A group of prosthetics clinics fits heavy, active people who have lost a leg above the knee. Its wearers work on building sites and farms. They shower and swim with the leg on, and they cannot carry a spare. Most legs on offer are rated for lighter bodies or must stay dry.

The group needs a complete right above-knee prosthetic leg, from socket to foot, with a microprocessor-controlled knee. The knee must swing freely in walking, carry the wearer down stairs and into a chair, and never fold when its electricity fails. The wearer must be warned when that happens. The foot goes into an ordinary shoe. Each socket is made to one wearer, whose limb is supplied as a scan. Clinic staff align the leg with hand tools and exchange its main units from their own stock, so the usual connections are fixed.

| Need | Target or limit |
|---|---|
| Volume | 300 legs a year |
| Wearer | up to 150 kg; 1,500 N on the ball of the foot at push-off |
| Strength standard | ISO 10328, for 150 kg |
| Mass, complete | 4.0 kg at most |
| Reference wearer | sound knee's axis 540 mm above the floor; limb ends 75 mm above that axis |
| Knee bend | at least 105° |
| Knee resistance | at least 150 N m anywhere from straight to 70° |
| Alignment | at least 6° each way, fore-and-aft and sideways, at socket and foot |
| Use between charges | at least 4 days of 5,000 strides |
| Water | IP68, 3 m deep |
| Connections | standard prosthetic pyramid with four M8 set screws; M36 x 1.5 socket connector; 34 mm tube |
| Build cost | €9,000 at most |

## Design

**What the wearer does to it**

Two load cases govern. At push-off, 1,500 N acts on the ball of the foot, 135 mm ahead of the tube, along a line to the hip. That line passes about 119 mm ahead of the ankle connection, so the ankle sees 1,500 N x 0.119 m = 179 N m. It also passes ahead of the knee, so push-off holds the knee straight. The second case is the bent knee on stairs, where the joint itself must resist 150 N m.

Space is shortest above the knee: 75 mm from axis to limb. I make the pyramid's dome part of the knee head, with its centre 3 mm above the axis. Receiver, connector and socket floor then take 73.7 mm in all. A separate pyramid adapter bolted to the head would need a flange, and only 1.3 mm is left for one. The dome also stands 10 mm ahead of the axis, which helps to keep a standing knee straight.

**Holding 150 N m inside a calf**

A geared motor could brake the knee, but through 100:1 it must still hold 1.5 N m, and it draws current as long as it does. Oil holds a load with no current. A rotary vane at the axis would displace about as much oil as a cylinder, but it seals along flat edges and corners. A cylinder uses round seals that can be bought, so I choose a linear damper behind the axis, swinging on two pins in the shank.

The crank is 24.2 mm long. Its lever is 18.9 mm with the knee straight, so 150 N m needs 7.9 kN. On a 26 mm bore (531 mm²) that is 149 bar. A 20 mm bore would need 252 bar. With the same margin its relief valve would open at about 305 bar, too near the 350 bar of the small plugs that close the oil ways. A 30 mm crank would lower the pressure, but it stretches the stroke from 38 to about 48 mm, and the damper with it. The relief valve opens at 180 bar, or 9.6 kN. That gives 180 N m with the knee straight and a peak of 230 N m near 40°.

Each side of shaft and pivot carries half of this, 4.8 kN, and the liner takes the full pressure:
- **Knee shaft.** It is 12 mm bearing steel with a 6.5 mm bore, hardened and ground as the needles' raceway. The bearing's middle is 6.5 mm from the head's support, so bending is 31 N m / 155 mm³ = 200 MPa.
- **Pivot pins.** The load acts about 3 mm from the root of an 8 mm journal, which gives about 300 MPa. They are hardened 420 steel, and a cone head seats each one so that it cannot rock in its thread.
- **Rod pin.** It carries all 9.6 kN. As a simple beam held at the middle of its seats in the head, 4.8 kN x about 11 mm / 50 mm³ gives some 1,060 MPa, the highest of the four.
- **Liner.** With a 1.2 mm wall, the hoop stress is 18 MPa x 13 / 1.2 = 195 MPa. It is hardened 420, honed, and shrunk into the 7075 body. Oil returns through the 1 mm gap round it.

A poppet on a 3 mm port would have to move against 127 N. I use hollow rotary plugs instead, with opposed windows and notches so that the pressure balances. One valve meters bending and the other straightening, and one plug design serves both. Each is ground to its own bore with 0.008 mm of play. I estimate 0.009 N m of friction with 100 N m on the knee, against a motor rated at 0.015 N m. At the relief pressure I expect 0.021 N m, which only the motor's peak of 0.033 N m covers. Both are still to be tested.

The entering rod displaces 3.0 cm³ of oil. A floating piston under the cylinder moves 5.7 mm for that, and the other 4.8 mm of its travel takes the oil's growth when hot.

The mechanism could bend to 135°, but this wearer's socket would strike cover and damper first. A separate 7075 stop plate ends the bend at 120.5°. It can be exchanged for another wearer.

**The structure, and what the price decides**

The shank frame is an open-backed channel, milled from one block of 7075. Moulded carbon would be lighter, but it needs a mould and bonded metal seats for every bearing and pin. At 300 a year and €9,000 I mill it, pocket the walls and cut windows in the front.

The same limit decides the foot as modelled, though its weight calls for carbon after all. Carbon leaves would be lighter and softer, at the cost of moulds and lay-up. I bend two 8 mm leaves from 420 steel, temper them as springs and grind their edges. Below the ankle bolts, 208 N m on two sections of 28 x 8 mm (597 mm³) gives 350 MPa as straight beams. Allowing for the curve and uneven sharing, I estimate 450 MPa, and 540 MPa with the load on the toes. A rolled 7075 sole plate and a rubber wedge carry the heel.

The 34 mm tube has a 29.5 mm bore. Above its spigot it sees 166 N m / 1,672 mm³ = 100 MPa, a fifth of 7075's yield. Its even wall also carries the strain gauges. Pyramids and receivers are hardened or toughened 420, because set screws would dent aluminium. The set screws are 16 mm long, so that they still fill their threads at the full 7° of tilt.

The socket is two PA12 shells, sintered from the scan without tools: a windowed black frame at least 2 mm thick, and a sealed inner socket, 1.5 mm thick at the sides and 3 mm behind the windows, bonded all over its seat. Laminating over a plaster cast would cost hours of handwork for each wearer. Inside the floor, an aluminium ring spreads the pull of the anchor's screws.

The cover is pressed EPDM, split up the back, with two snap-in closures. The foot shell is pressed natural rubber. Both shapes repeat, so they can bear the cost of moulds.

**Current and water**

The electronics average 8 mA, or 192 mAh a day, and the valve motors add short bursts at each stride. At about 0.1 J a turn, two turns of the bending valve in each of 5,000 strides take 1,000 J, or 75 mAh at 3.7 V. That makes about 270 mAh a day before the straightening valve's share, so an 1,100 mAh pouch cell should last about four days at most. It lies flat on one wall of the frame, and the main board on the other, each under a sintered housing on a foam gasket. Charging is by induction at the calf, so there is no socket to leak. If the cell or its fuse fails, a capacitor holds 0.6 J. Turning the bending valve to a safe, stiff setting and sounding the beeper takes about 0.1 J.

No cable crosses the knee. The angle sensor sits on the frame, facing a magnet in the shaft's end. Only the valve motors' cable meets a moving joint. It loops near the damper's lower pivot, where the damper swings about 9°. The tube's gauge lead has a plug pair inside the tube, with enough cable to part it under the clamp, so the tube can be changed.

**Order of work**

1. Shrink the liner into the bare damper body and press in bushes, plugs and check valve. These fits bulge the valve bores, so lap the bores afterwards and then grind each plug to its bore.
2. Fit pistons, springs and caps, fill under vacuum, mount the motors and close the rear cap.
3. Bond the tube clamp into the frame, join the gauge plug and clamp the tube. Fit bearings, stops, head and shaft, then pin the damper at both ends.
4. Fit caps, charging pod, board and cell, then close the housings.
5. Attach socket and foot, align them, and put the cover on last.

For service, the cover opens at the back. The damper comes out after two pivot pins and the rod pin, once its cable is unplugged from the main board.

**Against the brief**

- **Volume, 300 a year:** not shown. The processes suit six legs a week, but the hours of milling, sintering and valve grinding must be added up. Only cover and foot shell need moulds, and the carbon leaves called for below.
- **150 kg, 1,500 N:** to be tested. Tube, shaft and pivot pins stay under a quarter of yield, notches and fatigue left out; the blade stresses are estimates, and I have not worked out every piece in the load path. The PA12 socket and the rod pin's fatigue come first, before release; the pin may have to be thicker.
- **ISO 10328:** to be tested. I expect the steel blades to yield at about 4 kN, so they are the pieces to watch. Carbon breaks without yielding first, and it is the carbon leaves that must pass.
- **Mass, 4.0 kg:** missed. I estimate 4.5 kg, of which foot and adapter take 1.3 kg. This is the price of steel leaves. They must become carbon, and the 7075 sole plate, the foot's third leaf, with them. The blades' 91 cm³ then weigh 0.15 kg instead of 0.7 kg, and the plate's 46 cm³ 0.07 kg instead of 0.13 kg, which brings the leg to about 3.9 kg. The last 0.1 kg must cover about 45 g of larger cell, the valve's spring and new motor, metal threads for the toe bolts and any thicker leaf, so the leg may still miss and must be weighed. The leaves' thickness is still to be worked out, and they cost moulds and lay-up.
- **Space to the limb, 75 mm:** met, 73.7 mm, with the axis at 540 mm.
- **Bend, 105°:** met, 120.5°.
- **Resistance, 150 N m to 70°:** met by calculation; the least is 180 N m, with the knee straight. It falls to 140 N m at 90° and 100 N m at 100°, and almost vanishes at the stop, so the last part of sitting down is weakly braked. That stays open: if a 150 kg wearer needs more there, the crank's dead centre must move further beyond the stop.
- **Free swing:** not shown; the open valves' drag is still to be worked out.
- **Alignment, 6°:** met, 7° fore-and-aft or sideways at both pyramids. A slanting tilt, which combines the two, ends at about 6.5° in all, where the pyramid's corner meets the receiver.
- **Four days' use:** missed, by estimate. The straightening valve may add another 75 mAh a day. Holding the bending valve against its new spring adds about 500 mAh, at the present motor's 0.3 A through 5,000 strides of 1.2 s. At some 850 mAh a day the cell lasts 1.3 days. It must grow to about 3,400 mAh, three times its size and in a larger housing, once the motors' current has been measured.
- **No folding when the electricity fails, and a warning:** to be tested for a failed cell, fuse or cell lead, where the capacitor turns the valve to its stiff setting and sounds the beeper. Missed if the board or the valve's motor fails in swing: no spring shuts the valve, and the knee can fold. The bending valve needs a spring that shuts it when its motor is dead, a motor and gear that run back freely yet can open it against that spring, and a separate circuit that cuts the motor's current and sounds the beeper when board or motor fails.
- **Ordinary shoe:** to be tried on. The foot shell is about 270 mm long and 100 mm wide.
- **IP68 at 3 m:** to be tested. The long foam gaskets are the doubtful places; if they leak, moulded seals must replace them. The 420 steel can pit in salt or pool water, and its protection is still to be chosen.
- **Connections:** met, with four M8 set screws at each pyramid, M36 x 1.5 at the socket and a 34 mm tube. The clinics' spare tubes must carry the gauges too.
- **Cost:** not costed; every piece must be priced against the €9,000 before release. The milled frame, sintered sockets, shared valve plug and bought seals serve it; the carbon leaves' mould and lay-up add to it.

Two more weak spots remain. The foot is stiff, at an estimated 7 mm of give under 1,500 N on the ball; the carbon leaves must give more. The shut valve also leaks a little: I expect the knee to sink by less than 1° a second under 50 N m, which the bench must confirm.

The model below doesn't yet have the valve's spring, new motor and separate alarm, the carbon leaves or the larger cell. I hold back its release for all of them, and for the spring, motor and alarm first.

design.py (build123d, millimetres) builds the pieces and their assembly, and ends with product, the parts list, where each made piece names the folder of its shop programs. Its other words: bodies: what moves as one, the first standing still; joins: how the copies of a body hold; joints: a tree, each at 0 in the pose drawn; after: joints that move first; holds_by: the pair that keeps a setting, or hand, or load; flexible: thin and springy; stops: copies that meet at the end of a range; loops: pins that close a linkage; springs: their two ends; cables: drawn only; order: each copy with the way it comes from, and how far; show: about six seconds of the product at work; stands: false if it is held, hung or bolted down; mounted: what a wall, door or bench holds; along: threaded on before the wire is fixed; carries: the load of its use; yearly: how many are made in a year; spec: the ratings, loads, sizes and flows of such a product; drives: what moves each axis; harnesses: wires and cables with their ends, holds and runs, cut to length. Part 1 of 4:

FILE: design.py
"""Right above-knee prosthetic leg: two-layer socket, microprocessor hydraulic knee in its cover, sensor tube and spring foot.

Sizes are the standing wearer's: X forward, Y to the left, Z up from the floor, under the tube."""
from collections import namedtuple
from functools import cache
from math import cos, exp, pi, radians, sin, sqrt, tan

from build123d import *


# ---- Skeleton
KNEE = Vector(26, 0, 540)  # the knee axis lies under the cover's side pads
ROD_PIN = Vector(7, 0, 555)  # the crank comes to its dead centre at 122 degrees, beyond the flexion stop
PIVOT = Vector(8, 0, 385)  # lower damper pivot
UPPER_DOME = Vector(36, 0, 543)  # centres of the two alignment joints
LOWER_DOME = Vector(0, 0, 158)
SOCKET_END = Vector(36, 0, 586)
KNEE_TRAVEL = 135  # head, damper and frame allow this much
STOP_ANGLE = 14.5  # the exchangeable stop, without which this socket would strike cover and damper
FLEXION = KNEE_TRAVEL - STOP_ANGLE
WEARER_KG = 150

# ---- Socket, from its lower end. Rows: height, then the radius each 45 degrees from the front round the inner side
SOCKET_ROWS = [
    (0, 22, 22, 22, 22, 22, 22, 22, 22),
    (6, 34, 33, 33, 33, 34, 32, 32, 33),
    (18, 48, 46, 45, 45, 46, 44, 43, 46),
    (39, 64, 61, 57, 57, 59, 56, 54, 59),
    (74, 81, 77, 70, 71, 74, 70, 66, 74),
    (124, 96, 90, 82, 83, 86, 81, 78, 88),
    (184, 105, 99, 90, 91, 94, 90, 86, 97),
    (244, 109, 104, 94, 94, 97, 94, 90, 101),
    (294, 108, 104, 95, 92, 94, 93, 92, 102),
    (334, 100, 96, 91, 87, 87, 89, 92, 98),
    (374, 91, 85, 85, 80, 79, 84, 91, 93)]
BRIM_HEIGHTS = (323, 323, 338, 361, 366, 360, 352, 348, 346, 345, 346, 354, 366, 361, 343, 329)  # each 22.5 degrees
BRIM_WIDTH = 13
EDGE_HEIGHT, EDGE_FALL = 296, 5  # the frame's upper edge falls toward the front
TONGUES = ((276, 17, 62), (75, 19, 61))  # direction, spread in degrees, height
BRIM_WALL, BRIM_FLARE = 4.5, 20  # the solid brim grows from this wall to its width over this height
SOCKET_WALLS = [  # height, least wall of the frame, wall of the inner socket at the sides and behind the windows; bonded, they bend as one
    (0, 4.5, 1.5, 1.5), (39, 3.2, 1.5, 2), (64, 2.4, 1.5, 3), (124, 2, 1.5, 3), (184, 2, 1.5, 3), (214, 2, 1.5, 2), (244, 2, 1.5, 1.5)]
SOCKET_FLOOR, SOCKET_DRAFT, INNER_PLAY, WINDOW_SPREAD = 26, 0.3, 0.2, 52  # draft of the bonded seat; bond line; degrees to each side
REAR_WINDOW = [(0, 198), (42, 198), (64, 189), (71, 158), (69, 115), (57, 80), (34, 69), (0, 65), (-34, 69), (-55, 79), (-66, 113), (-68, 156), (-61, 183), (-38, 196)]  # y, z
FRONT_WINDOW = [(3, 184), (20, 184), (37, 181), (55, 172), (66, 152), (67, 124), (57, 90), (36, 66), (8, 59), (-18, 61), (-39, 72), (-55, 94), (-64, 125), (-61, 155), (-50, 170), (-28, 180)]

# ---- Cover. Rows: z; rear x; half width there and at three stations forward; the side's front edge x, y; the crease's x
COVER_ROWS = [
    (256, -38, 13, 20, 23, 22, 16, 18, 5),
    (290, -42, 17, 26, 30, 29, 23, 24, 9),
    (325, -49, 19, 32, 37, 35, 30, 28, 8),
    (360, -60, 19, 36, 44, 41, 38, 31, 0),
    (390, -64, 22, 42, 48, 45, 45, 33, 0),
    (420, -52, 36, 48, 49, 45, 52, 33, 11),
    (455, -34, 41, 46, 45, 39, 58, 29, 32),
    (490, -21, 40, 42, 41, 36, 63, 27, 47),
    (530, -18, 41, 43, 42, 38, 67, 29, 52),
    (580, -18, 42, 44, 43, 39, 69, 29, 54)]
COVER_STATIONS = (0, 0.25, 0.52, 0.78, 1)
COVER_BACK = [  # z, x of the back, half width at which its bevel starts
    (250, -33.5, 30), (284, -37.5, 30), (296, -36.5, 32), (348, -43.5, 34), (362, -52, 32), (388, -60, 24), (405, -51.5, 32), (420, -43.5, 37),
    (440, -33, 38.5), (470, -18, 36), (502, -3, 33), (554, -12, 36), (584, -2, 42)]
COVER_TOP = [(-30, 578), (20, 574), (45, 573), (85, 576)]  # x, z
COVER_OPENING = [(20, 407), (28, 414), (31, 426), (31, 442), (25, 500), (25, 555), (34, 590)]  # y, z
COVER_WALL, COVER_RIM, COVER_LIP, CREASE, SEAM = 2, 4, (33, 569), 0.8, 0.8  # lip round the top: y, z
CREASE_W, SECOND_CREASE = 1, (0.4, 0.6)  # share of the way from the first crease to the front edge, depth
SIDE_PAD = [(3, 508), (-3, 536), (-8, 558), (-1, 572), (22, 571), (55, 571), (64, 554), (69, 530), (68, 493), (54, 494), (32, 499)]  # x, z
SIDE_PANEL = [(15, 511), (10, 535), (3, 553), (6, 561), (37, 560), (49, 533), (55, 501), (34, 505)]
SIDE_PAD_PLAN, SIDE_PAD_FLARE = [(-10, 46), (14, 47), (36, 45), (56, 40), (72, 31)], 4  # x, y; outward in 100 mm of height
KNEECAP = [(475, 62, 16), (481, 73, 17), (530, 76, 19), (580, 77, 21)]  # z, front x, half width of the flat
KNEECAP_GROOVE = 4.8  # the floor of the groove on each side of it, behind its front
CHARGER_Z, CHARGER_D, CHARGER_FACE_D = 325, 41, 35
CLOSURES = ((373, 34, 11), (271, 28, 10))  # z, length, height
CLOSURE_T, PEG_D, PEG_BARB = 2, 4, 0.6  # pegs
COVER_GRIP = 0.8  # by which its cuff and sockets are narrower than the tube and the bearing caps
RIB_LEVELS, RIB_T, RIB_START = range(350, 470, 22), 2, 4  # ribs inside the cover bear on the frame and its housings
CELL_ROWS, CELL_START, CELL_PITCH, CELL_WEB = 10, 486, 9, 1.6  # honeycomb behind the kneecap

# ---- Foot shell. Levels: z at heel and toe; x of heel and toe; y of the toe; five inner and five outer y from the heel forward
FOOT_LEVELS = [
    (12, 1, -29, 184, 20, (13, 11, -8, 18, 32), (-24, -28, -29, -35, -12)),
    (15, 4, -39, 189, 21, (20, 18, 0, 30, 41), (-28, -33, -37, -42, -17)),
    (22, 10, -47, 190, 21, (26, 25, 17, 41, 47), (-30, -37, -42, -46, -20)),
    (32, 18, -51, 186, 21, (28, 31, 32, 46, 49), (-31, -38, -42, -44, -20)),
    (43, 29, -51, 168, 19, (27, 32, 37, 45, 46), (-30, -37, -39, -38, -16)),
    (56, 43, -49, 138, 15, (25, 32, 37, 41, 38), (-28, -36, -36, -31, -12)),
    (71, 60, -47, 106, 10, (22, 32, 36, 36, 31), (-26, -35, -34, -27, -12)),
    (89, 82, -43, 73, 4, (19, 30, 34, 32, 24), (-23, -34, -33, -26, -13)),
    (107, 104, -40, 50, 1, (17, 28, 32, 29, 19), (-20, -32, -33, -26, -14))]
TOES = [(215, 25), (216, 23), (206, 21), (190, 19), (176, 17)]  # x of the tip, height
TOE_EDGES = (53, 23.5, 2.5, -16, -32, -48.5)  # y of the sides and of the clefts between the toes
TOE_SECTION = ((0.09, 0.45), (0.26, 0.86), (0.5, 1), (0.74, 0.86), (0.91, 0.45))  # share of its width, fullness
TOE_RINGS = [  # level, distance behind the tip, length of the cleft, spread, share of the toe's height in the cleft and on the crest; the step before the last but one is the nail
    (0, 12, 12, 0.86, 0, 0), (1, 3, 12, 0.96, 0.24, 0.14), (1.9, 0, 12, 1, 0.42, 0.46), (2.4, 3, 12, 0.99, 0.53, 0.82),
    (2.8, 12, 9, 0.98, 0.62, 0.91), (3.1, 17, 8, 0.96, 0.68, 1.03), (3.6, 34, 5, 0.92, 0.88, 1.12)]
INSTEP_RINGS = [(4.3, 2.6, 5.1, 7.9), (5.1, 1, 5.1, 7.8), (6, 0.2, 5, 7.7), (7, 0, 4.9, 7.6), (8, 0, 4.8, 7.5)]  # level, depth of the tendon grooves, their span
NAIL_WIDTH, NAIL_SUNK = 0.5, 1.2  # share of the toe's width; depth
SHELL_RIM = 9
TOE_CORE = (45, 35)  # four toes are cored, so that they cure with the walls: start behind the tip, length
SHELL_ROOM_PLAN = [(-40, -60), (158, -60), (209, 0), (209, 60), (-40, 60)]  # the toes begin beyond it; from the sole's heel
SHELL_WALL, SHELL_SOLE, SHELL_RIM_DEPTH, TOE_RIBS, HEEL_PAD = 1.8, 3, 3, (-6, 6), 50

# A hole: its mouth, its way in, diameter and depth. A pitch makes it a tapped hole, with the tap drill three pitches deeper
Bore = namedtuple("Bore", "at along d depth pitch", defaults=(0,))
UP, DOWN, AHEAD, LEFT, RIGHT = Vector(0, 0, 1), Vector(0, 0, -1), Vector(1, 0, 0), Vector(0, 1, 0), Vector(0, -1, 0)
SIDES = (1, -1)

# ---- Standard prosthetic pyramid and receiver, from the centre of the dome
DOME_R, PYRAMID_FOOT, PYRAMID_TOP, PYRAMID_W, PYRAMID_NECK, PYRAMID_D, FLANK = 28, 26, 38, 16.5, 12.5, 20, 14
PYRAMID_WAIST = PYRAMID_TOP - (PYRAMID_W - PYRAMID_NECK) / 2 / tan(radians(FLANK))
PYRAMID_ROOT, PYRAMID_ROOT_R, PYRAMID_BASE, PYRAMID_GRIP, PYRAMID_PIN = 25, 2.6, 12, 0.04, (5, 35, 17)  # its shank is pressed into the dome; pin: diameter, length, z
SET_SCREW_Z, SET_SCREW_L, SET_SCREW_OUT = 34, 16, 13  # at full tilt each still fills its thread in the receiver; it leaves it after this travel
PYRAMID_TILT, SET_SCREW_TURNS = 7, 4  # each way; the turns by which a set screw makes room for it
RECEIVER_SEAT = [(15, 23.7), (12, 25.35), (12, 27), (14.4, 37)]  # r, z
SOCKET_RECEIVER = [(16.5, 23.7), (18.8, 25), (19.8, 38.5), (22, 40), (22, 41.5), (21.5, 42), (17, 42), (17, 45), (18, 45), (18, 54), (17, 55)]
ANCHOR_THREAD = (36, 1.5)  # M36 x 1.5 threaded connector
TUBE_D, TUBE_BORE, TUBE_GRIP, TUBE_SEAT, SPIGOT_TOP, SPIGOT_ROOT_R = 34, 29.5, 0.07, 43.5, 88, 0.8  # the spigot is ground to its tube, and bonded and shrunk in down to its shoulder
SPIGOT_R = (TUBE_BORE + TUBE_GRIP) / 2
TUBE_RECEIVER = [(16.5, 23.7), (19, 25), (21.3, 35), (23, 37.5), (23, 38.5), (18, TUBE_SEAT), (SPIGOT_R, TUBE_SEAT), (SPIGOT_R, SPIGOT_TOP - 1.5), (SPIGOT_R - 0.5, SPIGOT_TOP)]
RECEIVER_DEPTH, SPIGOT_FLOOR, SPIGOT_BORE = 40.5, 43, 25.5
GAUGE_Z, GAUGE_H, GAUGE_T, CONVERTER = 251, 10, 1, (8, 12)  # on the tube's wall between spigot and clamp, where it alone carries the wearer; converter: depth, width

# ---- Socket anchor, from the socket's lower end; only its lugs show
ANCHOR_D, ANCHOR_Z, ANCHOR_TOP, SOCKET_CORE_D = 52, 2, 13, 25  # the socket's floor is cored inside the ring
ANCHOR_LUG = (14, 42, 11)  # width, reach, top
ANCHOR_SLIT, ANCHOR_CLAMP_Y, ANCHOR_CLAMP_Z = 1.5, 35, 6.5
ANCHOR_HOLES = [Bore(Vector(22, 0, ANCHOR_TOP).rotate(Axis.Z, a), DOWN, 5, 13, 0.8) for a in (20, 160, 235, 305)]
ANCHOR_CLAMP = [Bore((-ANCHOR_LUG[0] / 2, ANCHOR_CLAMP_Y, ANCHOR_CLAMP_Z), AHEAD, 5.5, ANCHOR_LUG[0] / 2), Bore((ANCHOR_LUG[0] / 2, ANCHOR_CLAMP_Y, ANCHOR_CLAMP_Z), -AHEAD, 5, 8, 0.8)]
ANCHOR_SPACER = (5.3, 8, 7.5)  # the screws tighten on these sleeves, not on the plastic
ANCHOR_RING, ANCHOR_RING_T, ANCHOR_RING_Z = (32, 56), 3, ANCHOR_TOP + ANCHOR_SPACER[2]  # spreads the screws' pull over the socket's floor
ANCHOR_SCREW_Z = ANCHOR_RING_Z + ANCHOR_RING_T
SUCTION_TURN, SUCTION_Z, SUCTION_D, SUCTION_H = 68, 58, 18, 5.6
SUCTION_FLANGE, SUCTION_SEAT = (22, 1.2), (23, 1.6)  # diameter, height: the flange is bonded on a flat seat inside the inner socket

# ---- Knee head, from the knee axis
CRANK, HEAD_DOME = ROD_PIN - KNEE, UPPER_DOME - KNEE
HEAD_W, EAR_R, EAR_BEVEL, FORK_W, FORK_R = 48, 8, 4, 26.2, 4.2
HEAD_TOP, FORK_END, EYE_ROOM = CRANK.Z + EAR_R, -11, (-7.5, CRANK.Z - EAR_R - 0.5)  # the fork is deeper round the eye: x, z
HEAD_HEEL = Vector(CRANK.X, 0, 8)  # centre of the ears' lower corner; their flanks meet the flexion stop
HUB_R, NOSE_X, NOSE_R = 14, 33, 10
NOSE_POCKETS = [Bore(Vector(22, s * HEAD_W / 2, 11), RIGHT * s, 16, 11) for s in SIDES]
SHAFT_D, SHAFT_BORE_D, PIN_D, PIN_L = 12, 6.5, 8, 45
BUSH_GRIP = 0.04  # by which a wrapped bush is larger than its seat
KNEE_SEAL, SEAL_GROOVE_D, SEAL_DEPTH, THRUST_WASHER, WASHER_SUNK = (20, 2), (20.3, 25.5), 1.15, (12.2, 18, 1.1), 0.7  # the rings are stretched into their grooves
WASHER_SEAT_D = THRUST_WASHER[1] - 0.1
SHAFT_HALF, JOURNAL_D, SHAFT_SCREW_Y, SHAFT_FLAT = 34.3, 11.99, 18, (5, 0.5)  # flat: width, depth
MAGNET_D, MAGNET_H, MAGNET_SUNK, HOLDER_D, HOLDER_H, HOLDER_SUNK = 6, 2, 0.6, 8, 2.4, 1.5  # the holder keeps the magnet clear of the steel shaft

# ---- Drawn cup needle bearing HK1210
NEEDLE_BEARING_BORE = 12  # shaft diameter, inside the needles
NEEDLE_BEARING_OD = 16  # outside diameter, once pressed in
NEEDLE_BEARING_GRIP = 0.02  # by which the free cup is larger
NEEDLE_BEARING_SEAT = 15.97  # 16 R6, as for light metal
NEEDLE_BEARING_L = 10  # width
NEEDLE_BEARING_NEEDLE = 1.5  # needle diameter
NEEDLE_BEARING_N = 22  # needles
NEEDLE_BEARING_WALL = 0.5  # cup wall

# ---- Knee frame, from the knee axis, along its leaning front wall
FRAME_LEAN = 9.5
FRAME = Plane(KNEE, x_dir=AHEAD.rotate(Axis.Y, FRAME_LEAN), z_dir=UP.rotate(Axis.Y, FRAME_LEAN))
FRAME_FRONT, FRAME_WEB, FRAME_HALF, FRAME_EDGE_R = 37, 2.5, 28.5, 6
FRAME_BOTTOM, FRAME_BACK = 300, -22
FRAME_REAR_EDGE = [(FRAME_BACK, FRAME_BOTTOM), (FRAME_BACK, 346), (-8, 383), (-8, 479), (5, 497)]  # the wearer's x, z
FRAME_TAPER = ((FRAME_HALF, -178), (22, -226))  # y, z
CHANNEL = [(24.5, -22), (24.5, -138), (22.5, -146), (22.5, -166), (24.5, -174), (24.5, -181), (21.5, -203)]  # y, z
WALL_POCKET, POCKET_DEPTH, POCKET_R = [(-9, -26), (29, -26), (29, -118), (18, -58), (-8, -62)], 2.4, 3.2  # x, z; in the outside of each wall
WEB_WINDOWS, WEB_WINDOW_W, CROSSBAR_POCKET = ((-31, -78), (-88, -135), (-145, -192)), 30, (40, (-19, -5), 6)  # z from and to; pocket: width, z, depth
CHANNEL_R, CHEEK_R, BOSS_D, BOSS_Y = 6.5, 20, 35, 35
LEDGE, STOP_T, STOP_W, STOP_SPAN, CHEEK_LEAD_Z = 2, 6, 46, (-22, -7), 15.3
BUMPER, BUMPER_T, BUMPER_X, BUMPER_ROOM, BUMPER_GIVE = (8.5, 26), 6, 27.5, 1.5, 0.6  # once it has given a tenth, the head lands on the ledge beside its pocket
CROSSBAR = FRAME.to_local_coords(KNEE + HEAD_HEEL.rotate(Axis.Y, -FLEXION)).X + EAR_R + STOP_T
STOP_HOLES = [Bore((CROSSBAR, y, -12), AHEAD, 3, 7.5, 0.5) for y in (-7, 7)]
STOP_SCREW_HOLES = [Bore((*hole.at[1:], STOP_T), DOWN, 3.4, STOP_T) for hole in STOP_HOLES]
CAP_SCREW_R = 13.5
CLAMP_Z, CLAMP_D, CLAMP_SLEEVE_D, CLAMP_SLIT, CLAMP_LUG, CLAMP_SCREW = 286, 40, 39, 1.5, (-30, 16), (-23.5, 6)  # lug: x, width; screw: x, z
TUBE_BOTTOM, TUBE_TOP, TUBE_RING, TUBE_REBATE = LOWER_DOME.Z + TUBE_SEAT, 332, (32, 1.5), (32.4, 1.2)
CLAMP_PIN, CLAMP_PIN_Z = (4, 5), 316  # two pins clock the bonded clamp, and keep it if the bond fails
CLAMP_BORE, LEAD_BORE = TUBE_D + 0.04, 28
CLAMP_HOLES = [Bore((CLAMP_SCREW[0], -CLAMP_LUG[1] / 2, CLAMP_SCREW[1]), LEFT, 5.5, CLAMP_LUG[1] / 2), Bore((CLAMP_SCREW[0], CLAMP_LUG[1] / 2, CLAMP_SCREW[1]), RIGHT, 5, 9, 0.8)]
LEAD_HOLE, LEAD_HOLE_D, TUBE_PLUG, TUBE_COUPLING = Vector(12, -FRAME_HALF, 340), 6, Vector(0, 0, 266), Vector(-5, 8, 305)
LEAD_D, MOTOR_LEAD_D, LEAD_SQUEEZE = 2.2, 3.2, 0.2  # round jacketed cables; each grommet's bore is so much smaller than its cable

# ---- Housings on the frame's sides: cell on the left, main board on the right
BOX_X, BOX_Z, BOX_W, BOX_L, BOX_H, BOX_R, BOX_WALL, BOX_ROOF = 12, 437, 38, 82, 9.1, 3.5, 2, 1.5
BOX_SCREW_Y, BOX_POST_D, BOX_SCREW_SUNK = 36, 6.5, 1.6
GASKET_T, GASKET_SET, CAP_GASKET_T, CAP_GASKET_SET, STANDOFF_D = 2, 1.3, 1, 0.7, 4.6  # closed-cell foam, free and squeezed; the screws clamp through standoffs
BEEPER_AT, VENT_D = (9, 6.2), 3
BOARD_W, BOARD_L, BOARD_T, BOARD_LIFT, BOARD_HOLES = 33, 50, 1, 2, ((-12.5, -15), (12.5, 15))
BOARD_SOCKETS, SOCKET_INSET = {"J1": (9, 1), "J2": (-7.3, -1), "J3": (4.9, -1), "J4": (12.2, -1), "J5": (-6.5, 1)}, 3.4  # x, and which end
BOARD_NOTCHES, CELL_NOTCHES = ((-7.5, -1), (6, -1), (12.4, -1), (-6.5, 1), (9, 1)), ((-9, 1),)  # x, and which end; the first is the motors'
GROMMET_W, GROMMET_H, GROMMET_Z, GROMMET_SQUEEZE = 5.2, 6.2, 3.1, 0.6
CAP_OUTLET, CAP_OUTLET_Z, CAP_PLUG_Y = (4.6, 2.2, 4.1), 2.9, -14.5  # width, length, height
CELL, CELL_DROP, CELL_PAD_T, CELL_PAD = (30, 56, 6), 1.5, 1, (32.4, 60)
BOX_POCKETS = {1: [(-16.5, -32), (16.5, -32), (16.5, 32), (-16.5, 32)],  # in the frame's walls: for the cell, and for the reserve capacitor between the board's posts
               -1: [(-16.5, 32), (8.5, 32), (8.5, 11), (16.5, 11), (16.5, -32), (-8.5, -32), (-8.5, -11), (-16.5, -11)]}
CAP_D, CAP_H, CAP_ROOF, CAP_SCREW_SUNK, ANGLE_BOARD = 34, 7, 1.7, 2.7, (14, 23)
POD_D, POD_ROOM_D, POD_WALL, POD_EAR_T, POD_EARS = 40, 33, 1.5, 3, (17.5, -19)  # ears: y, z
POD_DRAIN_D, POD_DRAIN_SUNK = 5, 4.5  # at the pod's lowest place, this far behind its face, inside the cover
COIL_D, COIL_BORE, COIL_H, CHARGER_MAGNET = 30, 12, 2, (10, 3)

# ---- Damper, from its lower pivot, with z along the rod
DAMPER = Plane(PIVOT, x_dir=LEFT.cross(ROD_PIN - PIVOT), z_dir=ROD_PIN - PIVOT)
EYE_Z = (ROD_PIN - PIVOT).length
BODY_D, BODY_TOP, COLLAR_H, COLLAR_FLATS, BACK_X, BACK_W, ARCH_Z = 38, 101, 5.3, 36, -19.5, 36, 96
BODY_LOW_D, BODY_STEP, BODY_BOTTOM, TRUNNION_Y, TRUNNION_W = 35, 26, -41.5, 21.3, 16
BORE_D, LINER_D, JACKET_D, WEB, LINER_Z, LINER_FOOT, GLAND_Z, GLAND_TOP = 26, 28.4, 30.4, (-11, -3), 3, 5, 82, 95
BLOCK_X, BLOCK_W, BLOCK_Z, SPINE = -33, 31, (-24, 21), (-28, 7.5, 25.5, 57)  # spine: x, width, z from and to
VALVE_X, VALVE_Y, VALVE_D, VALVE_NECK_D, VALVE_LAND, VALVE_TOP = -25, 9.5, 7, 6, (-9, 13.1), 19.9
VALVE_PLAY = 0.008  # each plug is ground to its bore, as lapped after all press fits, within 0.002: shut, it lets a knee under 50 N m sink less than 1 degree a second
VALVE_PIN, VALVE_PIN_Y, VALVE_PIN_Z, VALVE_STOP_W = (1.5, 12), 2.25, 17.1, 1.6  # a pin in a groove keeps each valve in, and stops it at open and shut
VALVE_BORE_D, VALVE_WINDOW, VALVE_SLOT, VALVE_SHUT = 3.5, (3, 0.9), (1.5, 1.4), 110  # window: diameter, height over its port; slot: width, depth
VALVE_GALLERY, VALVE_VENT = (5, -1.8, 1.2), (3.2, 12.2)  # ring groove: root diameter, height over its port, width; flats that vent the O-ring: x, z
BALANCE_GROOVE = (6.4, 3.2, 0.4)  # evens out the oil film round the long land, so that the plug doesn't cling to one side: root diameter, z, width
NOTCH_W, NOTCH = 0.4, ((20, 0.6), (45, 0.3), (70, 0))  # metering notch: degrees behind its window, depth
VALVE_SHOULDER, VALVE_LEAD_D, VALVE_LEAD_Z, BORE_LEAD = VALVE_LAND[1] + 0.05, 6.6, 13.7, 0.3  # the O-rings' lead-ins
FOOT_VALVE, FOOT_VALVE_X = (14, 1.5, 9), 5.5  # the check valve in the web: thread, pitch, length
RELIEF_VALVE, RELIEF_X = (6, 0.75, 22), -6.2  # beside it, from the cylinder to the reservoir; it stands inside the spring
PASSAGE_D, PLUG_D, PLUG_L, CHECK_D, CHECK_L, RISER_PLUG, FILL_PLUG_L, FILL_COLLAR, FILL_WASHER = 4, 5, 4, 5.5, 7.5, (6, 6), 6.5, (10.5, 1.7), (8.2, 10.5, 0.8)
LINER_GRIP, CHECK_GRIP, PLUG_GRIP = 0.08, 0.05, 0.1  # the liner is shrunk in; check valve and plugs stand on shoulders, and are expanded in their seats
CHECK_TOP, RISER_D, RISER_TOP = -3.2, 4.2, 11.5
MOTOR_D, MOTOR_L, MOTOR_PILOT, MOTOR_EAR, MOTOR_EAR_T, MOTOR_TURN = 10, 28, 0.9, 7.8, 1, 43  # the ear's reach, thickness and turn from the back
THERMISTOR, THERMISTOR_Z = (2.4, 4), 17  # in the valve block, over the riser
BODY_SLOTS, BODY_SLOT = (80, 88), (3, -12, 16.8)  # heights; width, x of the round end, y of the floor
# Oil ways, as y and z. Bending drives oil from under the piston through the left valve into the reservoir, and on through the riser's check valve and the
# open right valve into the jacket round the liner, and so above the piston. Straightening drives it from the jacket through the right valve, and back through the web's check valve
OIL_WAYS = [(VALVE_Y, 0), (-VALVE_Y, 10.2), (0, 10.2), (VALVE_Y, -13.2), (-VALVE_Y, -13.2), (0, -13.2)]
DAMPER_CAP = [(-23.5, 83), (-38, 39), (-41.5, -29)]  # x, z of its back
DAMPER_CAP_R, DAMPER_CAP_WALL, DAMPER_CAP_BEVEL, DAMPER_CAP_SCREWS = (10, 4), 2, 1, ((52, -31), (28.5, -35))  # screws: z, x of the seat
DAMPER_CAP_STEPS = [(72, -25.5), (52, -32.2), (39, -36.5), (-4, -38.7)]  # the hollow: its upper end and its floor
DAMPER_GASKET_T, DAMPER_GASKET_SET = 1, 0.7  # closed-cell foam, free and squeezed; the screws clamp the cap's posts on the spine
DAMPER_CAP_POST_D, MOTOR_LEAD_HOLE = 7, Bore((-35.9, -BACK_W / 2, -14), LEFT, 4.5, 3)
GROOVES, GROOVE_PITCH, GROOVE_D, GROOVE_DEPTH, GROOVE_SPAN = 9, 2.6, 1.5, 0.5, (7, 26, 39)  # span: start, end of the three middle ones, end
GUARD = [(0, 3, 0.9), (33, 5.5, 5.5), (48, 5.5, 3)]  # along, half width, height
GUARD_NOTCHES, GUARD_NOTCH = (30, 38), (3, 2.5)  # along; width, and the y at which they start; in both edges, so that one guard serves both sides
ROD_D, ROD_Z, EYE_NECK, EYE_W, EYE_NECK_SIZE = 10, 74.5, 19.5, 24, (14, 14)
STUD_D, STUD_L, PISTON_H = 6, 8, 10
FLOAT_Z, FLOAT_H, FLOAT_CROWN, FLOAT_ROOM_D, FLOAT_BOSS_D = -15.5, 9.5, 2.5, 19, 6
BASE_RING, BASE_RING_SEAT, WIPER = (28, 1.5), (31.8, 1.15), (16, 3)
BASE_THREAD, COLLAR_THREAD, PIVOT_THREAD = (28, 1), (32, 1), (14, 1)
PIVOT_BOSS_D, PIVOT_BOSS_Y, PIVOT_HEAD_D, PIVOT_HEAD_RIM = 20, 31, 17, 0.5  # each pivot pin's 90 degree head lies flush in a boss of the frame
PIVOT_RELIEF, PIVOT_KEY = (12.6, 1.2), (6.05, 4.5)  # diameter, width; socket for a 6 mm ISO 2936 key: flats, depth
UNDERCUT_R, PIVOT_ROOT_R = 0.5, 0.8  # in the thread reliefs of rod and pivot pins; at the root of the pins' journals
EXTENSION_SPRING = dict(wire=1.8, outer=22, active_coils=9, free_length=80, fitted_length=ROD_Z - PISTON_H - WEB[1])  # 1.4 N/mm
RESERVOIR_SPRING = dict(wire=1.8, outer=18.2, active_coils=3.5, free_length=30, fitted_length=FLOAT_Z - FLOAT_CROWN - BODY_BOTTOM)  # its 0.7 to 1.9 bar, and the air shut in round it, refill the cylinder in swing

# ---- Foot. A leaf is a start, a heading and steps: a straight run as (distance, half width) pairs, or a bend as an angle and the radius of its upper face
BLADE_TOP, BLADE_LEAN, BLADE_GAP, BLADE_HALF = Vector(-17.8, 0, 171.5), 12, 1, 14
BLADE_T = 8
BLADE_BACK = Plane(BLADE_TOP, x_dir=DOWN.rotate(Axis.Y, -BLADE_LEAN), z_dir=AHEAD.rotate(Axis.Y, -BLADE_LEAN))
BLADE_STEPS = [[(0, 12), (5, BLADE_HALF), (52.5, BLADE_HALF)], (-BLADE_LEAN, 42), [(0, BLADE_HALF), (8.5, BLADE_HALF)], (75, 43),
               [(0, BLADE_HALF), (2, BLADE_HALF), (24, 10.5), (62, 8), (76, 12), (92, 12), (104, 10)]]  # in the shell
FRONT_STEPS = [*BLADE_STEPS[:-1], BLADE_STEPS[-1][:-1]]  # the front blade ends just beyond its bolts
FOOT_BOLTS, TOE_BOLT, TOE_BOLT_Y, TOE_SLOT = (10, 30.5), 84, 6, (48, 5)  # along the first run; along the last
FOOT_BOLT_HOLE, TOE_BOLT_HOLE, ANKLE_SHIM, TOE_SHIM = 8.5, 6.6, (2, 40, 24), (76, 92, 23)  # shims: from and to, along their run; width
FOOT_BOLT_L, TOE_BOLT_L = 30, 25
SOLE_T, SOLE_MEETS = 8, 76
SOLE_STEPS = [[(0, 9), (7, 13), (30, 13), (55, 9), (75, 9), (104, 14)], (-16, 72), [(0, 14), (4, 14), (26, 25)], (11, 64), [(0, 25), (8, 25), (40, 8)]]
WEDGE_W, WEDGE_X = 24, (-24, 24)
SHELL_DRAINS = [Bore((x, -12, 0), UP, 5, 16) for x in (36, 120)]  # at the two lowest places of the shell's floor
ADAPTER_D, ADAPTER_DISC, ADAPTER_BEVEL, ADAPTER_BEVEL_START = 46, (9.5, 21.5), 5, 9
ADAPTER_FRONT = [(15, 9.5), (6.5, -33), (12, -34), (12, -40)]  # x, z from the dome's centre


# ======== Shapes that several pieces share
def between(stations, values, s):
    """The value at s on a smooth curve through the values."""
    k = min(max(sum(s >= t for t in stations) - 1, 0), len(stations) - 2)
    rates = [(b - a) / (v - u) for a, b, u, v in zip(values, values[1:], stations, stations[1:])]

    def slope(i):
        if i in (0, len(rates)):
            return rates[min(i, len(rates) - 1)]
        before, after = stations[i] - stations[i - 1], stations[i + 1] - stations[i]
        return (rates[i - 1] * after + rates[i] * before) / (before + after)

    h = stations[k + 1] - stations[k]
    t = (s - stations[k]) / h
    return (1 - t) ** 2 * ((1 + 2 * t) * values[k] + t * h * slope(k)) + t * t * ((3 - 2 * t) * values[k + 1] + (t - 1) * h * slope(k + 1))


def ring(points):
    """The face inside a smooth closed curve through the points."""
    return Face(Wire([Edge.make_spline([Vector(p) for p in points], periodic=True)]))


def skinned(*runs):
    """The solid inside lofts through runs of rings of points; each run starts where the one before ends, and a narrow strip closes its seam."""
    def curve(points):
        points = [Vector(p) for p in points]
        way = ((points[1] - points[-1]) * 8 - (points[2] - points[-2])) / 12
        return Edge.make_spline([points[0] + way / 25, *points[1:], points[0] - way / 25], [way, way], parameters=[1 / 25, *range(1, len(points)), len(points) - 1 / 25], scale=False)

    faces = [Face(Wire([rim, Edge.make_line(rim @ 1, rim @ 0)])) for rim in (curve(runs[0][0]), curve(runs[-1][-1]))]
    for run in runs:
        wall = Shell.make_loft([Wire([curve(points)]) for points in run]).face()
        seams = sorted(wall.edges(), key=lambda edge: (edge @ 0.5 - Vector(run[len(run) // 2][0])).length)[:2]
        faces += [wall, Face.make_surface_from_curves(*(e if (e @ 0 - Vector(run[0][0])).length < (e @ 1 - Vector(run[0][0])).length else e.reversed() for e in seams))]
    return Solid(Shell(faces)).fix()


def evened(rings, count):
    """Rings at even steps on the smooth surface through the given ones."""
    stations = [0.0]
    for low, high in zip(rings, rings[1:]):
        stations.append(stations[-1] + sqrt(sum((b - a).length for a, b in zip(low, high))))
    tracks = [[[tuple(p)[i] for p in column] for i in range(3)] for column in zip(*rings)]
    return [[[between(stations, values, stations[-1] * k / (count - 1)) for values in track] for track in tracks] for k in range(count)]


def outline(points, plane=Plane.XY, radius=0):
    """A face with these corners on the plane."""
    face = Face(Wire.make_polygon([Vector(*p) for p in points]))
    face = face.fillet_2d(radius, face.vertices()) if radius else face
    return plane.location * (face if face.normal_at().Z > 0 else -face)


def both_sides(half):
    """Completes an outline that is symmetric about its second axis."""
    return [*half, *((-a, b) for a, b in reversed(half))]


def span(x, y, z):
    """A block between these limits."""
    return Solid.make_box(abs(x[1] - x[0]), abs(y[1] - y[0]), abs(z[1] - z[0]), Plane((min(x), min(y), min(z))))


def about(width):
    return -width / 2, width / 2


def peg(d, at, along, length):
    return Solid.make_cylinder(d / 2, length, Plane(Vector(at), z_dir=along))


def drill(*bores):
    for at, along, d, depth, pitch in bores:
        add(peg(d, at, along, depth), mode=Mode.SUBTRACT)
        if pitch:
            add(peg(d - pitch, at, along, depth + 3 * pitch), mode=Mode.SUBTRACT)


def turned(outside, inside=()):
    """Revolves a section given as its outside and its bore, both as r, z from the bottom up."""
    inside = inside or [(0, outside[0][1]), (0, outside[-1][1])]
    revolve(outline([*outside, *reversed(inside)], Plane.XZ), Axis.Z)


def shaft_line(d, low, high, bevel=0.4):
    return [(d / 2 - bevel, low), (d / 2, low + bevel), (d / 2, high - bevel), (d / 2 - bevel, high)]


def ring_groove(d, root_d, z, width):
    return [(d / 2, z - width / 2), (root_d / 2, z - width / 2), (root_d / 2, z + width / 2), (d / 2, z + width / 2)]


def sleeve(bore, d, length):
    with BuildPart() as part:
        turned([(d / 2, 0), (d / 2, length)], [(bore / 2, 0), (bore / 2, length)])
    return part.part


PYRAMID_SEAT = Bore(UP * PYRAMID_FOOT, DOWN, PYRAMID_D, PYRAMID_FOOT - PYRAMID_BASE)
PYRAMID_PIN_HOLE = Bore(Vector(-PYRAMID_PIN[1] / 2 - 2, 0, PYRAMID_PIN[2]), AHEAD, PYRAMID_PIN[0], PYRAMID_PIN[1] + 2.5)
PYRAMID_CROSS_HOLE = Bore(Vector(-PYRAMID_D / 2 - 0.2, 0, PYRAMID_PIN[2]), AHEAD, PYRAMID_PIN[0] + 0.05, PYRAMID_D + 3)
PYRAMID_BLANK = [*shaft_line(PYRAMID_D + PYRAMID_GRIP, PYRAMID_BASE, 0, 0.5)[:2], ((PYRAMID_D + PYRAMID_GRIP) / 2, PYRAMID_TOP)]


def dome(base_z):
    with BuildPart() as part:
        Sphere(DOME_R)
        add(peg(3 * DOME_R, (0, 0, base_z), UP, PYRAMID_FOOT - base_z), mode=Mode.INTERSECT)
    return part.part


def pyramid_side(plane):
    """Two opposite flanks, with the neck and its rounded roots."""
    side = outline(both_sides([(PYRAMID_D, 0), (PYRAMID_D, PYRAMID_ROOT), (PYRAMID_NECK / 2, PYRAMID_ROOT), (PYRAMID_NECK / 2, PYRAMID_WAIST), (PYRAMID_W / 2, PYRAMID_TOP)]))
    return plane.location * side.fillet_2d(PYRAMID_ROOT_R, side.vertices().sort_by_distance((0, PYRAMID_ROOT))[:2])


def make_pyramid():
    """Hardened stainless steel, pinned in a dome of 7075; push-off gives 150 MPa in its neck"""
    with BuildPart() as part:
        turned(PYRAMID_BLANK)
        for plane in (Plane.XZ, Plane.YZ):
            extrude(pyramid_side(plane), PYRAMID_D, both=True, mode=Mode.INTERSECT)
        drill(PYRAMID_CROSS_HOLE)
    return part.part


def set_screw_places():
    """The heads of a receiver's four set screws, which stand square on the pyramid's flanks."""
    tip = PYRAMID_W / 2 - (PYRAMID_TOP - SET_SCREW_Z) * tan(radians(FLANK))
    return [Rot(0, 0, turn) * Pos(tip, 0, SET_SCREW_Z) * Rot(0, 90 + FLANK, 0) * Pos(0, 0, SET_SCREW_L) for turn in range(0, 360, 90)]


def set_screw_holes():
    return [Bore(place.position, -Plane(place).z_dir, 8, SET_SCREW_L - 0.5, 1.25) for place in set_screw_places()]


# ======== Socket
SOCKET_TURNS = range(0, 360, 6)


def round_about(values, turn):
    """The value at a direction, from values at even steps round the circle."""
    n, a = len(values), radians(turn)
    return sum(v * (1 + 2 * sum(cos(k * (a - 2 * pi * i / n)) for k in range(1, n // 2)) + cos(n / 2 * a - pi * i)) for i, v in enumerate(values)) / n


@cache
def socket_radius(turn, z):
    return between([r[0] for r in SOCKET_ROWS], [round_about(r[1:], turn) for r in SOCKET_ROWS], z)


def socket_point(turn, z, inset=0.0, lift=0.0):
    r = socket_radius(turn, z) - inset
    return Vector(r * cos(radians(turn)), r * sin(radians(turn)), z + lift)


def frame_edge(turn):
    """Height of the frame's upper edge, with its two tongues."""
    return EDGE_HEIGHT - EDGE_FALL * cos(radians(turn)) + sum(h * exp(-(((turn - at + 180) % 360 - 180) / spread) ** 2) for at, spread, h in TONGUES)


def brim(turn):
    return round_about(BRIM_HEIGHTS, turn) - BRIM_WIDTH / 2


def girth(turn):
    return SOCKET_WALLS[-1][0]


def socket_walls(z):
    heights, *walls = zip(*SOCKET_WALLS)
    return [between(heights, wall, min(z, heights[-1])) for wall in walls]


def blended(a, b, over=2):
    """The greater of two sizes, without a crease where they cross."""
    return max(a, b) + max(over - abs(a - b), 0) ** 2 / (4 * over)


def frame_wall(turn, z):
    """The seat of the inner socket opens all the way up, so the frame is thickest round its girth and under the inner tongue."""
    edge = frame_edge(turn)
    seat = socket_radius(turn, edge) - SOCKET_WALLS[-1][1] - (edge - z) * tan(radians(SOCKET_DRAFT))
    return blended(socket_walls(z)[0], socket_radius(turn, z) - seat, max(edge - z, 1) / 40)


def whole_wall(turn, z):
    """From the outside to the face that the wearer touches."""
    _, side, window = socket_walls(z)
    inner = side + (window - side) / (1 + (sin(radians(turn)) / sin(radians(WINDOW_SPREAD))) ** 16)
    flare = max(1 - (brim(turn) - z) / BRIM_FLARE, 0) ** 2
    return blended(frame_wall(turn, z) + INNER_PLAY + inner, BRIM_WALL * min(z / girth(turn), 1) + (BRIM_WIDTH - BRIM_WALL) * flare)


def rising(low, high, inset, steps):
    """Rings from one edge of the socket's surface to another, so far inside it."""
    return [[socket_point(t, z := low(t) + (high(t) - low(t)) * k / steps, inset(t, z)) for t in SOCKET_TURNS] for k in range(steps + 1)]


def cup_rings(inset, floor, edge, steps=5):
    """Rings from a floor to an edge, so far inside the frame's outside."""
    cup = [[socket_point(t, z, inset(t, z), floor * max(1 - z / 64, 0) ** 2.2) for t in SOCKET_TURNS] for z in (0, 6, 18, 39, 64, 94, 124, 154, 184, 214)]
    return cup + rising(girth, edge, inset, steps)


def flush(turn, z):
    return 0


def socket_frame_body():
    outer, seat = cup_rings(flush, 0, frame_edge), cup_rings(frame_wall, SOCKET_FLOOR, frame_edge)
    return skinned(outer, [outer[-1], seat[-1]], seat[::-1])


def inner_socket_body():
    """The wearer's face, the round of the brim, its outside down to the shoulder on the frame's edge, and the bonded seat."""
    r = BRIM_WIDTH / 2
    face = cup_rings(whole_wall, SOCKET_FLOOR + INNER_PLAY + SOCKET_WALLS[0][2], brim, 7)
    roll = [[socket_point(t, brim(t), r + r * cos(a), r * sin(a)) for t in SOCKET_TURNS] for a in (k * pi / 6 for k in range(1, 6))]
    skirt = rising(brim, lambda t: frame_edge(t) + INNER_PLAY, flush, 3)
    seat = cup_rings(lambda t, z: frame_wall(t, z) + INNER_PLAY, SOCKET_FLOOR + INNER_PLAY, lambda t: frame_edge(t) + INNER_PLAY)
    return skinned(face, [face[-1], *roll, skirt[0]], skirt, [skirt[-1], seat[-1]], seat[::-1])


# ======== Cover
def cover_section(row, wall):
    z, rear, *widths, front, front_y, crease = row
    xs = [rear + (front - rear) * s for s in COVER_STATIONS]

    def flank(x0, x1, sunk, side):
        steps = [x0 + (x1 - x0) * k / 4 for k in range(5)]
        return [Vector(x, side * (between(xs, [*widths, front_y], x) - sunk), z) for x in steps]

    first = crease - wall / 2
    second = first + (front - crease) * SECOND_CREASE[0]
    edges, ends = [], []
    for side in (1, -1):
        behind = flank(rear, first - CREASE_W / 2, wall * 1.1, side)
        band = flank(first + CREASE_W / 2, second - CREASE_W / 2, wall * 1.1 + CREASE, side)
        ahead = flank(second + CREASE_W / 2, front - wall * 0.8, wall * 1.1 + CREASE + (0 if wall else SECOND_CREASE[1]), side)
        corner = Vector(front + 2 - wall, ahead[-1].Y - side * 3.5, z)
        edges += [Edge.make_spline(run, parameters=list(range(5))) for run in (behind, band, ahead)]
        edges += [Edge.make_line(behind[-1], band[0]), Edge.make_line(band[-1], ahead[0]), Edge.make_line(ahead[-1], corner)]
        ends.append((behind[0], corner))
    shin = Edge.make_spline([ends[0][1], Vector(front + 4.5 - wall, 0, z), ends[1][1]])
    return Wire([Edge.make_line(ends[1][0], ends[0][0]), *edges, shin])


def cover_loft(wall):
    heights = [row[0] for row in COVER_ROWS]
    return Solid.make_loft([cover_section([between(heights, column, z) for column in zip(*COVER_ROWS)], wall) for z in range(heights[0], heights[-1] + 1, 18)])


def behind_back(forward=0.0, rim=0.0):
    """All that lies behind the cover's faceted back; it moves forward for the room inside, and further beside the opening."""
    sections = []
    for z, x, y in COVER_BACK:
        x += rim if z > COVER_OPENING[0][1] - 5 else forward
        sections.append(Wire.make_polygon([(a, b, z) for b, a in both_sides([(y, x), (y + 22, x + 24), (y + 22, -90)])]))
    return Solid.make_loft(sections, ruled=True)


def side_pad(points, proud, bevel, inset=0.0):
    """A raised field on the left side of the knee."""
    mid = Vector(sum(x for x, z in points) / len(points), 0, sum(z for x, z in points) / len(points))
    base, top = ([Vector(x, 0, z) + (mid - (x, 0, z)).normalized() * by for x, z in points] for by in (inset, inset + bevel))
    field = Solid.make_loft([Wire.make_polygon([p + (0, y, 0) for p in run]) for run, y in ((base, 22), (top, 52))], ruled=True)
    plan = [Vector(x, y + proud, 480) for x, y in SIDE_PAD_PLAN]
    crown = Wire([Edge.make_spline(plan), *Wire.make_polygon([plan[-1], (plan[-1].X, 0, 480), (plan[0].X, 0, 480), plan[0]], close=False).edges()])
    return field & Solid.extrude(Face(crown), (0, SIDE_PAD_FLARE, 100))


@cache
def cover_outside():
    with BuildPart() as skin:
        add(cover_loft(0))
        add(behind_back(), mode=Mode.SUBTRACT)
        for pad in (side_pad(SIDE_PAD, 0, 4), side_pad(SIDE_PANEL, CREASE, 1)):
            add([pad, pad.mirror(Plane.XZ)])
        loft([outline([(a, b) for b, a in both_sides([(y, x), (y + 3, x - 3), (y + 3.5, x - KNEECAP_GROOVE), (y + 5, x - KNEECAP_GROOVE), (y + 6, x - 3.5), (y + 9, x - 7), (y + 9, x - 20)])], Plane.XY.offset(z)) for z, x, y in KNEECAP], ruled=True)
        extrude(outline([*COVER_TOP, (COVER_TOP[-1][0], 600), (COVER_TOP[0][0], 600)], Plane.XZ), 60, both=True, mode=Mode.SUBTRACT)
    return skin.part


@cache
def cover_room():
    with BuildPart() as room:
        add(cover_loft(COVER_WALL))
        add(behind_back(COVER_WALL, COVER_RIM), mode=Mode.SUBTRACT)
    return room.part


# ======== Foot shell
@cache
def foot_points():
    levels = []
    for heel_z, toe_z, heel, toe, toe_y, inner, outer in FOOT_LEVELS:
        ys = [(inner[0] + outer[0]) / 2, *inner, toe_y, *reversed(outer)]
        shares = [(1 - cos(k * pi / 6)) / 2 for k in range(12)]
        levels.append([Vector(heel + (toe - heel) * s, y, heel_z + (toe_z - heel_z) * s) for s, y in zip(shares, ys)])
    return levels


def neighbours(points):
    return zip(points[-1:] + points[:-1], points, points[1:] + points[:1])


def level_plane(level):
    heel_z, toe_z, heel, toe = FOOT_LEVELS[level][:4]
    return Plane((heel, 0, heel_z), z_dir=(heel_z - toe_z, 0, toe - heel))


def on_foot(level, s):
    """The place s round the foot at a level: 0 is the heel, 6 the toe."""
    points = [[between(range(len(column)), [tuple(p)[i] for p in column], level) for i in range(3)] for column in zip(*foot_points())]
    return Vector(*(round_about([p[i] for p in points], 30 * s) for i in range(3)))


def toe_columns():
    """Stations across the toes: y, x of the tip, height, and how full the toe is there (0 in a cleft)."""
    columns = []
    for k, (tip, high) in enumerate(TOES):
        if k:
            columns.append((TOE_EDGES[k], min(tip, TOES[k - 1][0]), high, 0))
        columns += [(TOE_EDGES[k] + (TOE_EDGES[k + 1] - TOE_EDGES[k]) * s, tip, high, full) for s, full in TOE_SECTION]
    return columns


def on_toe(row, y, tip, high, full):
    (heel_z, toe_z, heel, toe, *_), (_, back, cleft, spread, low, share) = FOOT_LEVELS[0], row
    x = tip - back * high / 22 - cleft * (1 - full)
    return Vector(x, y * spread, toe_z + (heel_z - toe_z) * (toe - x) / (toe - heel) + high * (low + (share - low) * full))

def foot_rings(columns):
    """Rings from sole to rim. The lower ones wrap the five toes, and the clefts fade out up the instep."""
    rings = []
    fronts = [(row[0], [on_toe(row, *column) for column in columns]) for row in TOE_RINGS]
    for level, groove, first, last in INSTEP_RINGS:
        arch = [on_foot(level, last + (first - last) * k / 8) for k in range(9)]
        shares = [(p.Y - arch[0].Y) / (arch[-1].Y - arch[0].Y) for p in arch]
        spots = [on_foot(level, last + (first - last) * between(shares, range(9), (y - TOE_EDGES[-1]) / (TOE_EDGES[0] - TOE_EDGES[-1])) / 8) for y, *_ in columns]
        fronts.append((level, [p - (0, 0, groove * (1 - columns[k][3]) * (2 < k < len(columns) - 3)) for k, p in enumerate(spots)]))
    for k, (level, front) in enumerate(fronts):
        at_heel = k * (len(FOOT_LEVELS) - 1) / (len(fronts) - 1)
        inner, outer = ([on_foot(level + (at_heel - level) * cos(i * pi / 18) ** 2, reach * i / 8) for i in range(9)] for reach in (4, -3.7))
        for flank, end, reach in ((inner, front[0], 4.4), (outer, front[-1], -4)):
            start, guide = flank[-1], on_foot(level, reach)
            flank += [start * (1 - t) ** 2 + guide * 2 * t * (1 - t) + end * t * t for t in (0.4, 0.68, 0.87)]
        rings.append(inner + front + outer[:0:-1])
    return rings


@cache
def foot_outside():
    with BuildPart() as skin:
        add(skinned(evened(foot_rings(toe_columns()), 30)))
        for toe, inner, outer in zip(TOES, TOE_EDGES, TOE_EDGES[1:]):
            edge, root = (on_toe(row, (inner + outer) / 2, *toe, 1) for row in TOE_RINGS[3:5])
            with BuildSketch(Plane((edge + root) / 2, x_dir=edge - root, z_dir=(edge - root).cross(LEFT)).offset(-NAIL_SUNK)):
                RectangleRounded(1.3 * (edge - root).length, NAIL_WIDTH * (inner - outer), 3)
            extrude(amount=6, mode=Mode.SUBTRACT)
    return skin.part


def foot_room():
    """One wall inside the skin; in front it ends at the clefts."""
    ys, tips, highs, _ = zip(*sorted(column for column in toe_columns() if not column[3]))
    webs = [(0.9 * y, between(ys, tips, s := min(max(y, ys[0]), ys[-1])) - abs(y - s) / 4 - 2, between(ys, highs, s), 0) for y, *_ in toe_columns()]
    skin = [[Vector(p) for p in level] for level in evened(foot_rings(webs), 14)]
    rings = [[p + (ahead - back).cross(up - down).normalized() * SHELL_WALL for (back, p, ahead), down, up in zip(neighbours(level), below, above)]
             for below, level, above in zip(skin[:1] + skin, skin, skin[1:] + skin[-1:])]
    sole, rim = level_plane(0), level_plane(-1)
    rings[0], rings[-1] = [p.project_to_plane(sole.offset(SHELL_WALL - 0.5)) for p in rings[0]], [p.project_to_plane(rim) for p in rings[-1]]
    mouth = ring([p + (ahead - back).cross(rim.z_dir).normalized() * SHELL_RIM - (0, 0, SHELL_RIM_DEPTH + 2) for back, p, ahead in neighbours(foot_points()[-1])])
    with BuildPart() as room:
        add(skinned(evened(rings, 27)))
        extrude(outline(SHELL_ROOM_PLAN, Plane(sole.offset(SHELL_SOLE).origin, x_dir=Vector(LEFT).cross(sole.z_dir), z_dir=sole.z_dir)), 120, mode=Mode.INTERSECT)
        split(bisect_by=rim.offset(-SHELL_RIM_DEPTH), keep=Keep.BOTTOM)
        extrude(mouth, 50, dir=UP)
    return room.part


# ======== Foot springs
def leaf_planes(start, steps):
    """The plane of the leaf's upper face at the start of each step, and at its end."""
    planes = [start]
    for step in steps:
        if isinstance(step, list):
            move = Pos(step[-1][0], 0, 0)
        else:
            centre = step[1] if step[0] > 0 else -step[1]
            move = Pos(0, 0, centre) * Rot(0, -step[0], 0) * Pos(0, 0, -centre)
        planes.append(Plane(planes[-1].location * move))
    return planes


def leaf(start, steps, thickness, below=0.0):
    """Adds a leaf whose upper face lies so far below the line of the steps."""
    for plane, step in zip(leaf_planes(start, steps), steps):
        if isinstance(step, list):
            half = step[-1][1]
            extrude(outline([(s, y) for y, s in both_sides([(y, s) for s, y in step])], plane.offset(-below)), -thickness)
        else:
            section = plane.location * outline(both_sides([(half, -below), (half, -below - thickness)]), Plane.YZ)
            way = 1 if step[0] > 0 else -1
            revolve(section, Axis(plane.offset(way * step[1]).origin, plane.y_dir * -way), abs(step[0]))


FOREFOOT = leaf_planes(BLADE_BACK, BLADE_STEPS)[-2]
BLADES_T = 2 * BLADE_T + BLADE_GAP
SOLE = Plane(FOREFOOT.location * Pos(SOLE_MEETS, 0, -BLADES_T) * leaf_planes(Plane.XY, SOLE_STEPS)[2].location.inverse())


def toe_bolt_holes(plane, along, d, pitch=0):
    return [Bore(plane.from_local_coords((along, side * TOE_BOLT_Y, 0)), -plane.z_dir, d, BLADE_T + 2, pitch) for side in SIDES]


def blade(steps, below, toe_d, pitch):
    """Two leaves of spring-tempered stainless steel share the push-off: 1500 N give 7 mm and 450 MPa on the ball, 10 mm and 540 MPa on the toes.
    With their edges ground they bear 800 MPa at every step, and yield at 1400"""
    with BuildPart() as part:
        leaf(Plane.XY, steps, BLADE_T, below)
        drill(*(Bore((s, 0, 0), DOWN, FOOT_BOLT_HOLE, BLADES_T) for s in FOOT_BOLTS))
        drill(*toe_bolt_holes(leaf_planes(Plane.XY, steps)[-2].offset(-below), TOE_BOLT, toe_d, pitch))
    return part.part


def make_front_blade():
    return blade(FRONT_STEPS, 0, 6, 1)


def make_rear_blade():
    return blade(BLADE_STEPS, BLADE_T + BLADE_GAP, TOE_BOLT_HOLE, 0)


def make_heel_spring():
    """Widest where the blades end: 1500 N on the toes give 120 MPa there."""
    planes = leaf_planes(Plane.XY, SOLE_STEPS)
    with BuildPart() as part:
        leaf(Plane.XY, SOLE_STEPS, SOLE_T)
        drill(*toe_bolt_holes(planes[2], TOE_BOLT - SOLE_MEETS, TOE_BOLT_HOLE))
        with BuildSketch(planes[-1]):
            SlotOverall(*TOE_SLOT)  # split toe
        extrude(amount=-SOLE_T, mode=Mode.SUBTRACT)
    return part.part


def shim(start, end, width, holes, d):
    with BuildPart() as part:
        with BuildSketch():
            with Locations(((start + end) / 2, 0)):
                RectangleRounded(end - start, width, 2)
            with Locations(*holes):
                Circle(d / 2, mode=Mode.SUBTRACT)
        extrude(amount=BLADE_GAP)
    return part.part


def make_ankle_shim():
    return shim(*ANKLE_SHIM, [(s, 0) for s in FOOT_BOLTS], FOOT_BOLT_HOLE)


def make_toe_shim():
    return shim(*TOE_SHIM, [(TOE_BOLT, side * TOE_BOLT_Y) for side in SIDES], TOE_BOLT_HOLE)


def make_heel_wedge():
    """Rubber block of 90 Shore A between the heel spring and the rear blade's curve"""
    bend = leaf_planes(BLADE_BACK, BLADE_STEPS)[3].offset(BLADE_STEPS[3][1]).origin
    radius = BLADE_STEPS[3][1] + BLADES_T
    curve = [(bend.X - radius * cos(radians(a)), bend.Z - radius * sin(radians(a))) for a in (30, 50, 70)]
    seat = [(x, SOLE.origin.Z + (x - SOLE.origin.X) * SOLE.x_dir.Z / SOLE.x_dir.X) for x in WEDGE_X]
    with BuildPart() as part:
        with BuildSketch():
            with BuildLine():
                Polyline(curve[0], *seat, curve[-1])
                ThreePointArc(*curve)
            make_face()
        extrude(amount=WEDGE_W)
    return part.part


def adapter_holes():
    return [Bore(BLADE_BACK.from_local_coords((s, 0, 0)) - LOWER_DOME, BLADE_BACK.z_dir, 8, 13.3, 1.25) for s in FOOT_BOLTS]


def make_foot_adapter():
    low, high = ADAPTER_DISC
    back = Plane(BLADE_TOP - LOWER_DOME, z_dir=BLADE_BACK.z_dir)
    with BuildPart() as part:
        with BuildSketch(Plane.XZ) as side:
            add(outline([*ADAPTER_FRONT, (-BLADE_HALF, ADAPTER_FRONT[-1][1]), (-ADAPTER_D / 2, low + 1), (ADAPTER_D / 2, low + 1), (ADAPTER_D / 2, low)]))
            fillet([side.vertices().sort_by_distance(corner)[0] for corner in ADAPTER_FRONT[:2]], 3.2)
        extrude(amount=BLADE_HALF, both=True)
        add(peg(ADAPTER_D, (0, 0, low), DOWN, 60), mode=Mode.INTERSECT)
        (x0, z0), (x1, z1) = ADAPTER_FRONT[:2]
        front = Plane((x0, 0, z0), x_dir=LEFT, z_dir=(x1 - x0, 0, z1 - z0))
        for s in SIDES:
            bevel = [(s * (BLADE_HALF - ADAPTER_BEVEL), 0), (s * (BLADE_HALF + 1), -ADAPTER_BEVEL - 1), (s * (BLADE_HALF + 1), 12), (s * (BLADE_HALF - ADAPTER_BEVEL), 12)]
            extrude(outline(bevel, front.offset(ADAPTER_BEVEL_START)), 60, mode=Mode.SUBTRACT)
            add(Solid.make_cone(0, ADAPTER_BEVEL + 1, ADAPTER_BEVEL + 1, Plane(front.from_local_coords((bevel[0][0], 0, ADAPTER_BEVEL_START)), x_dir=front.z_dir, z_dir=LEFT * s)), mode=Mode.SUBTRACT)
        add(peg(ADAPTER_D, (0, 0, low), UP, high - low))
        add(dome(high))
        split(bisect_by=back)
        drill(*adapter_holes(), PYRAMID_SEAT, PYRAMID_PIN_HOLE)
        for at, along, d, depth, pitch in adapter_holes():  # the drill's point stays under the pyramid's seat
            add(Solid.make_cone((d - pitch) / 2, 0, 0.3 * (d - pitch), Plane(at + along * (depth + 3 * pitch), z_dir=along)), mode=Mode.SUBTRACT)
    return part.part
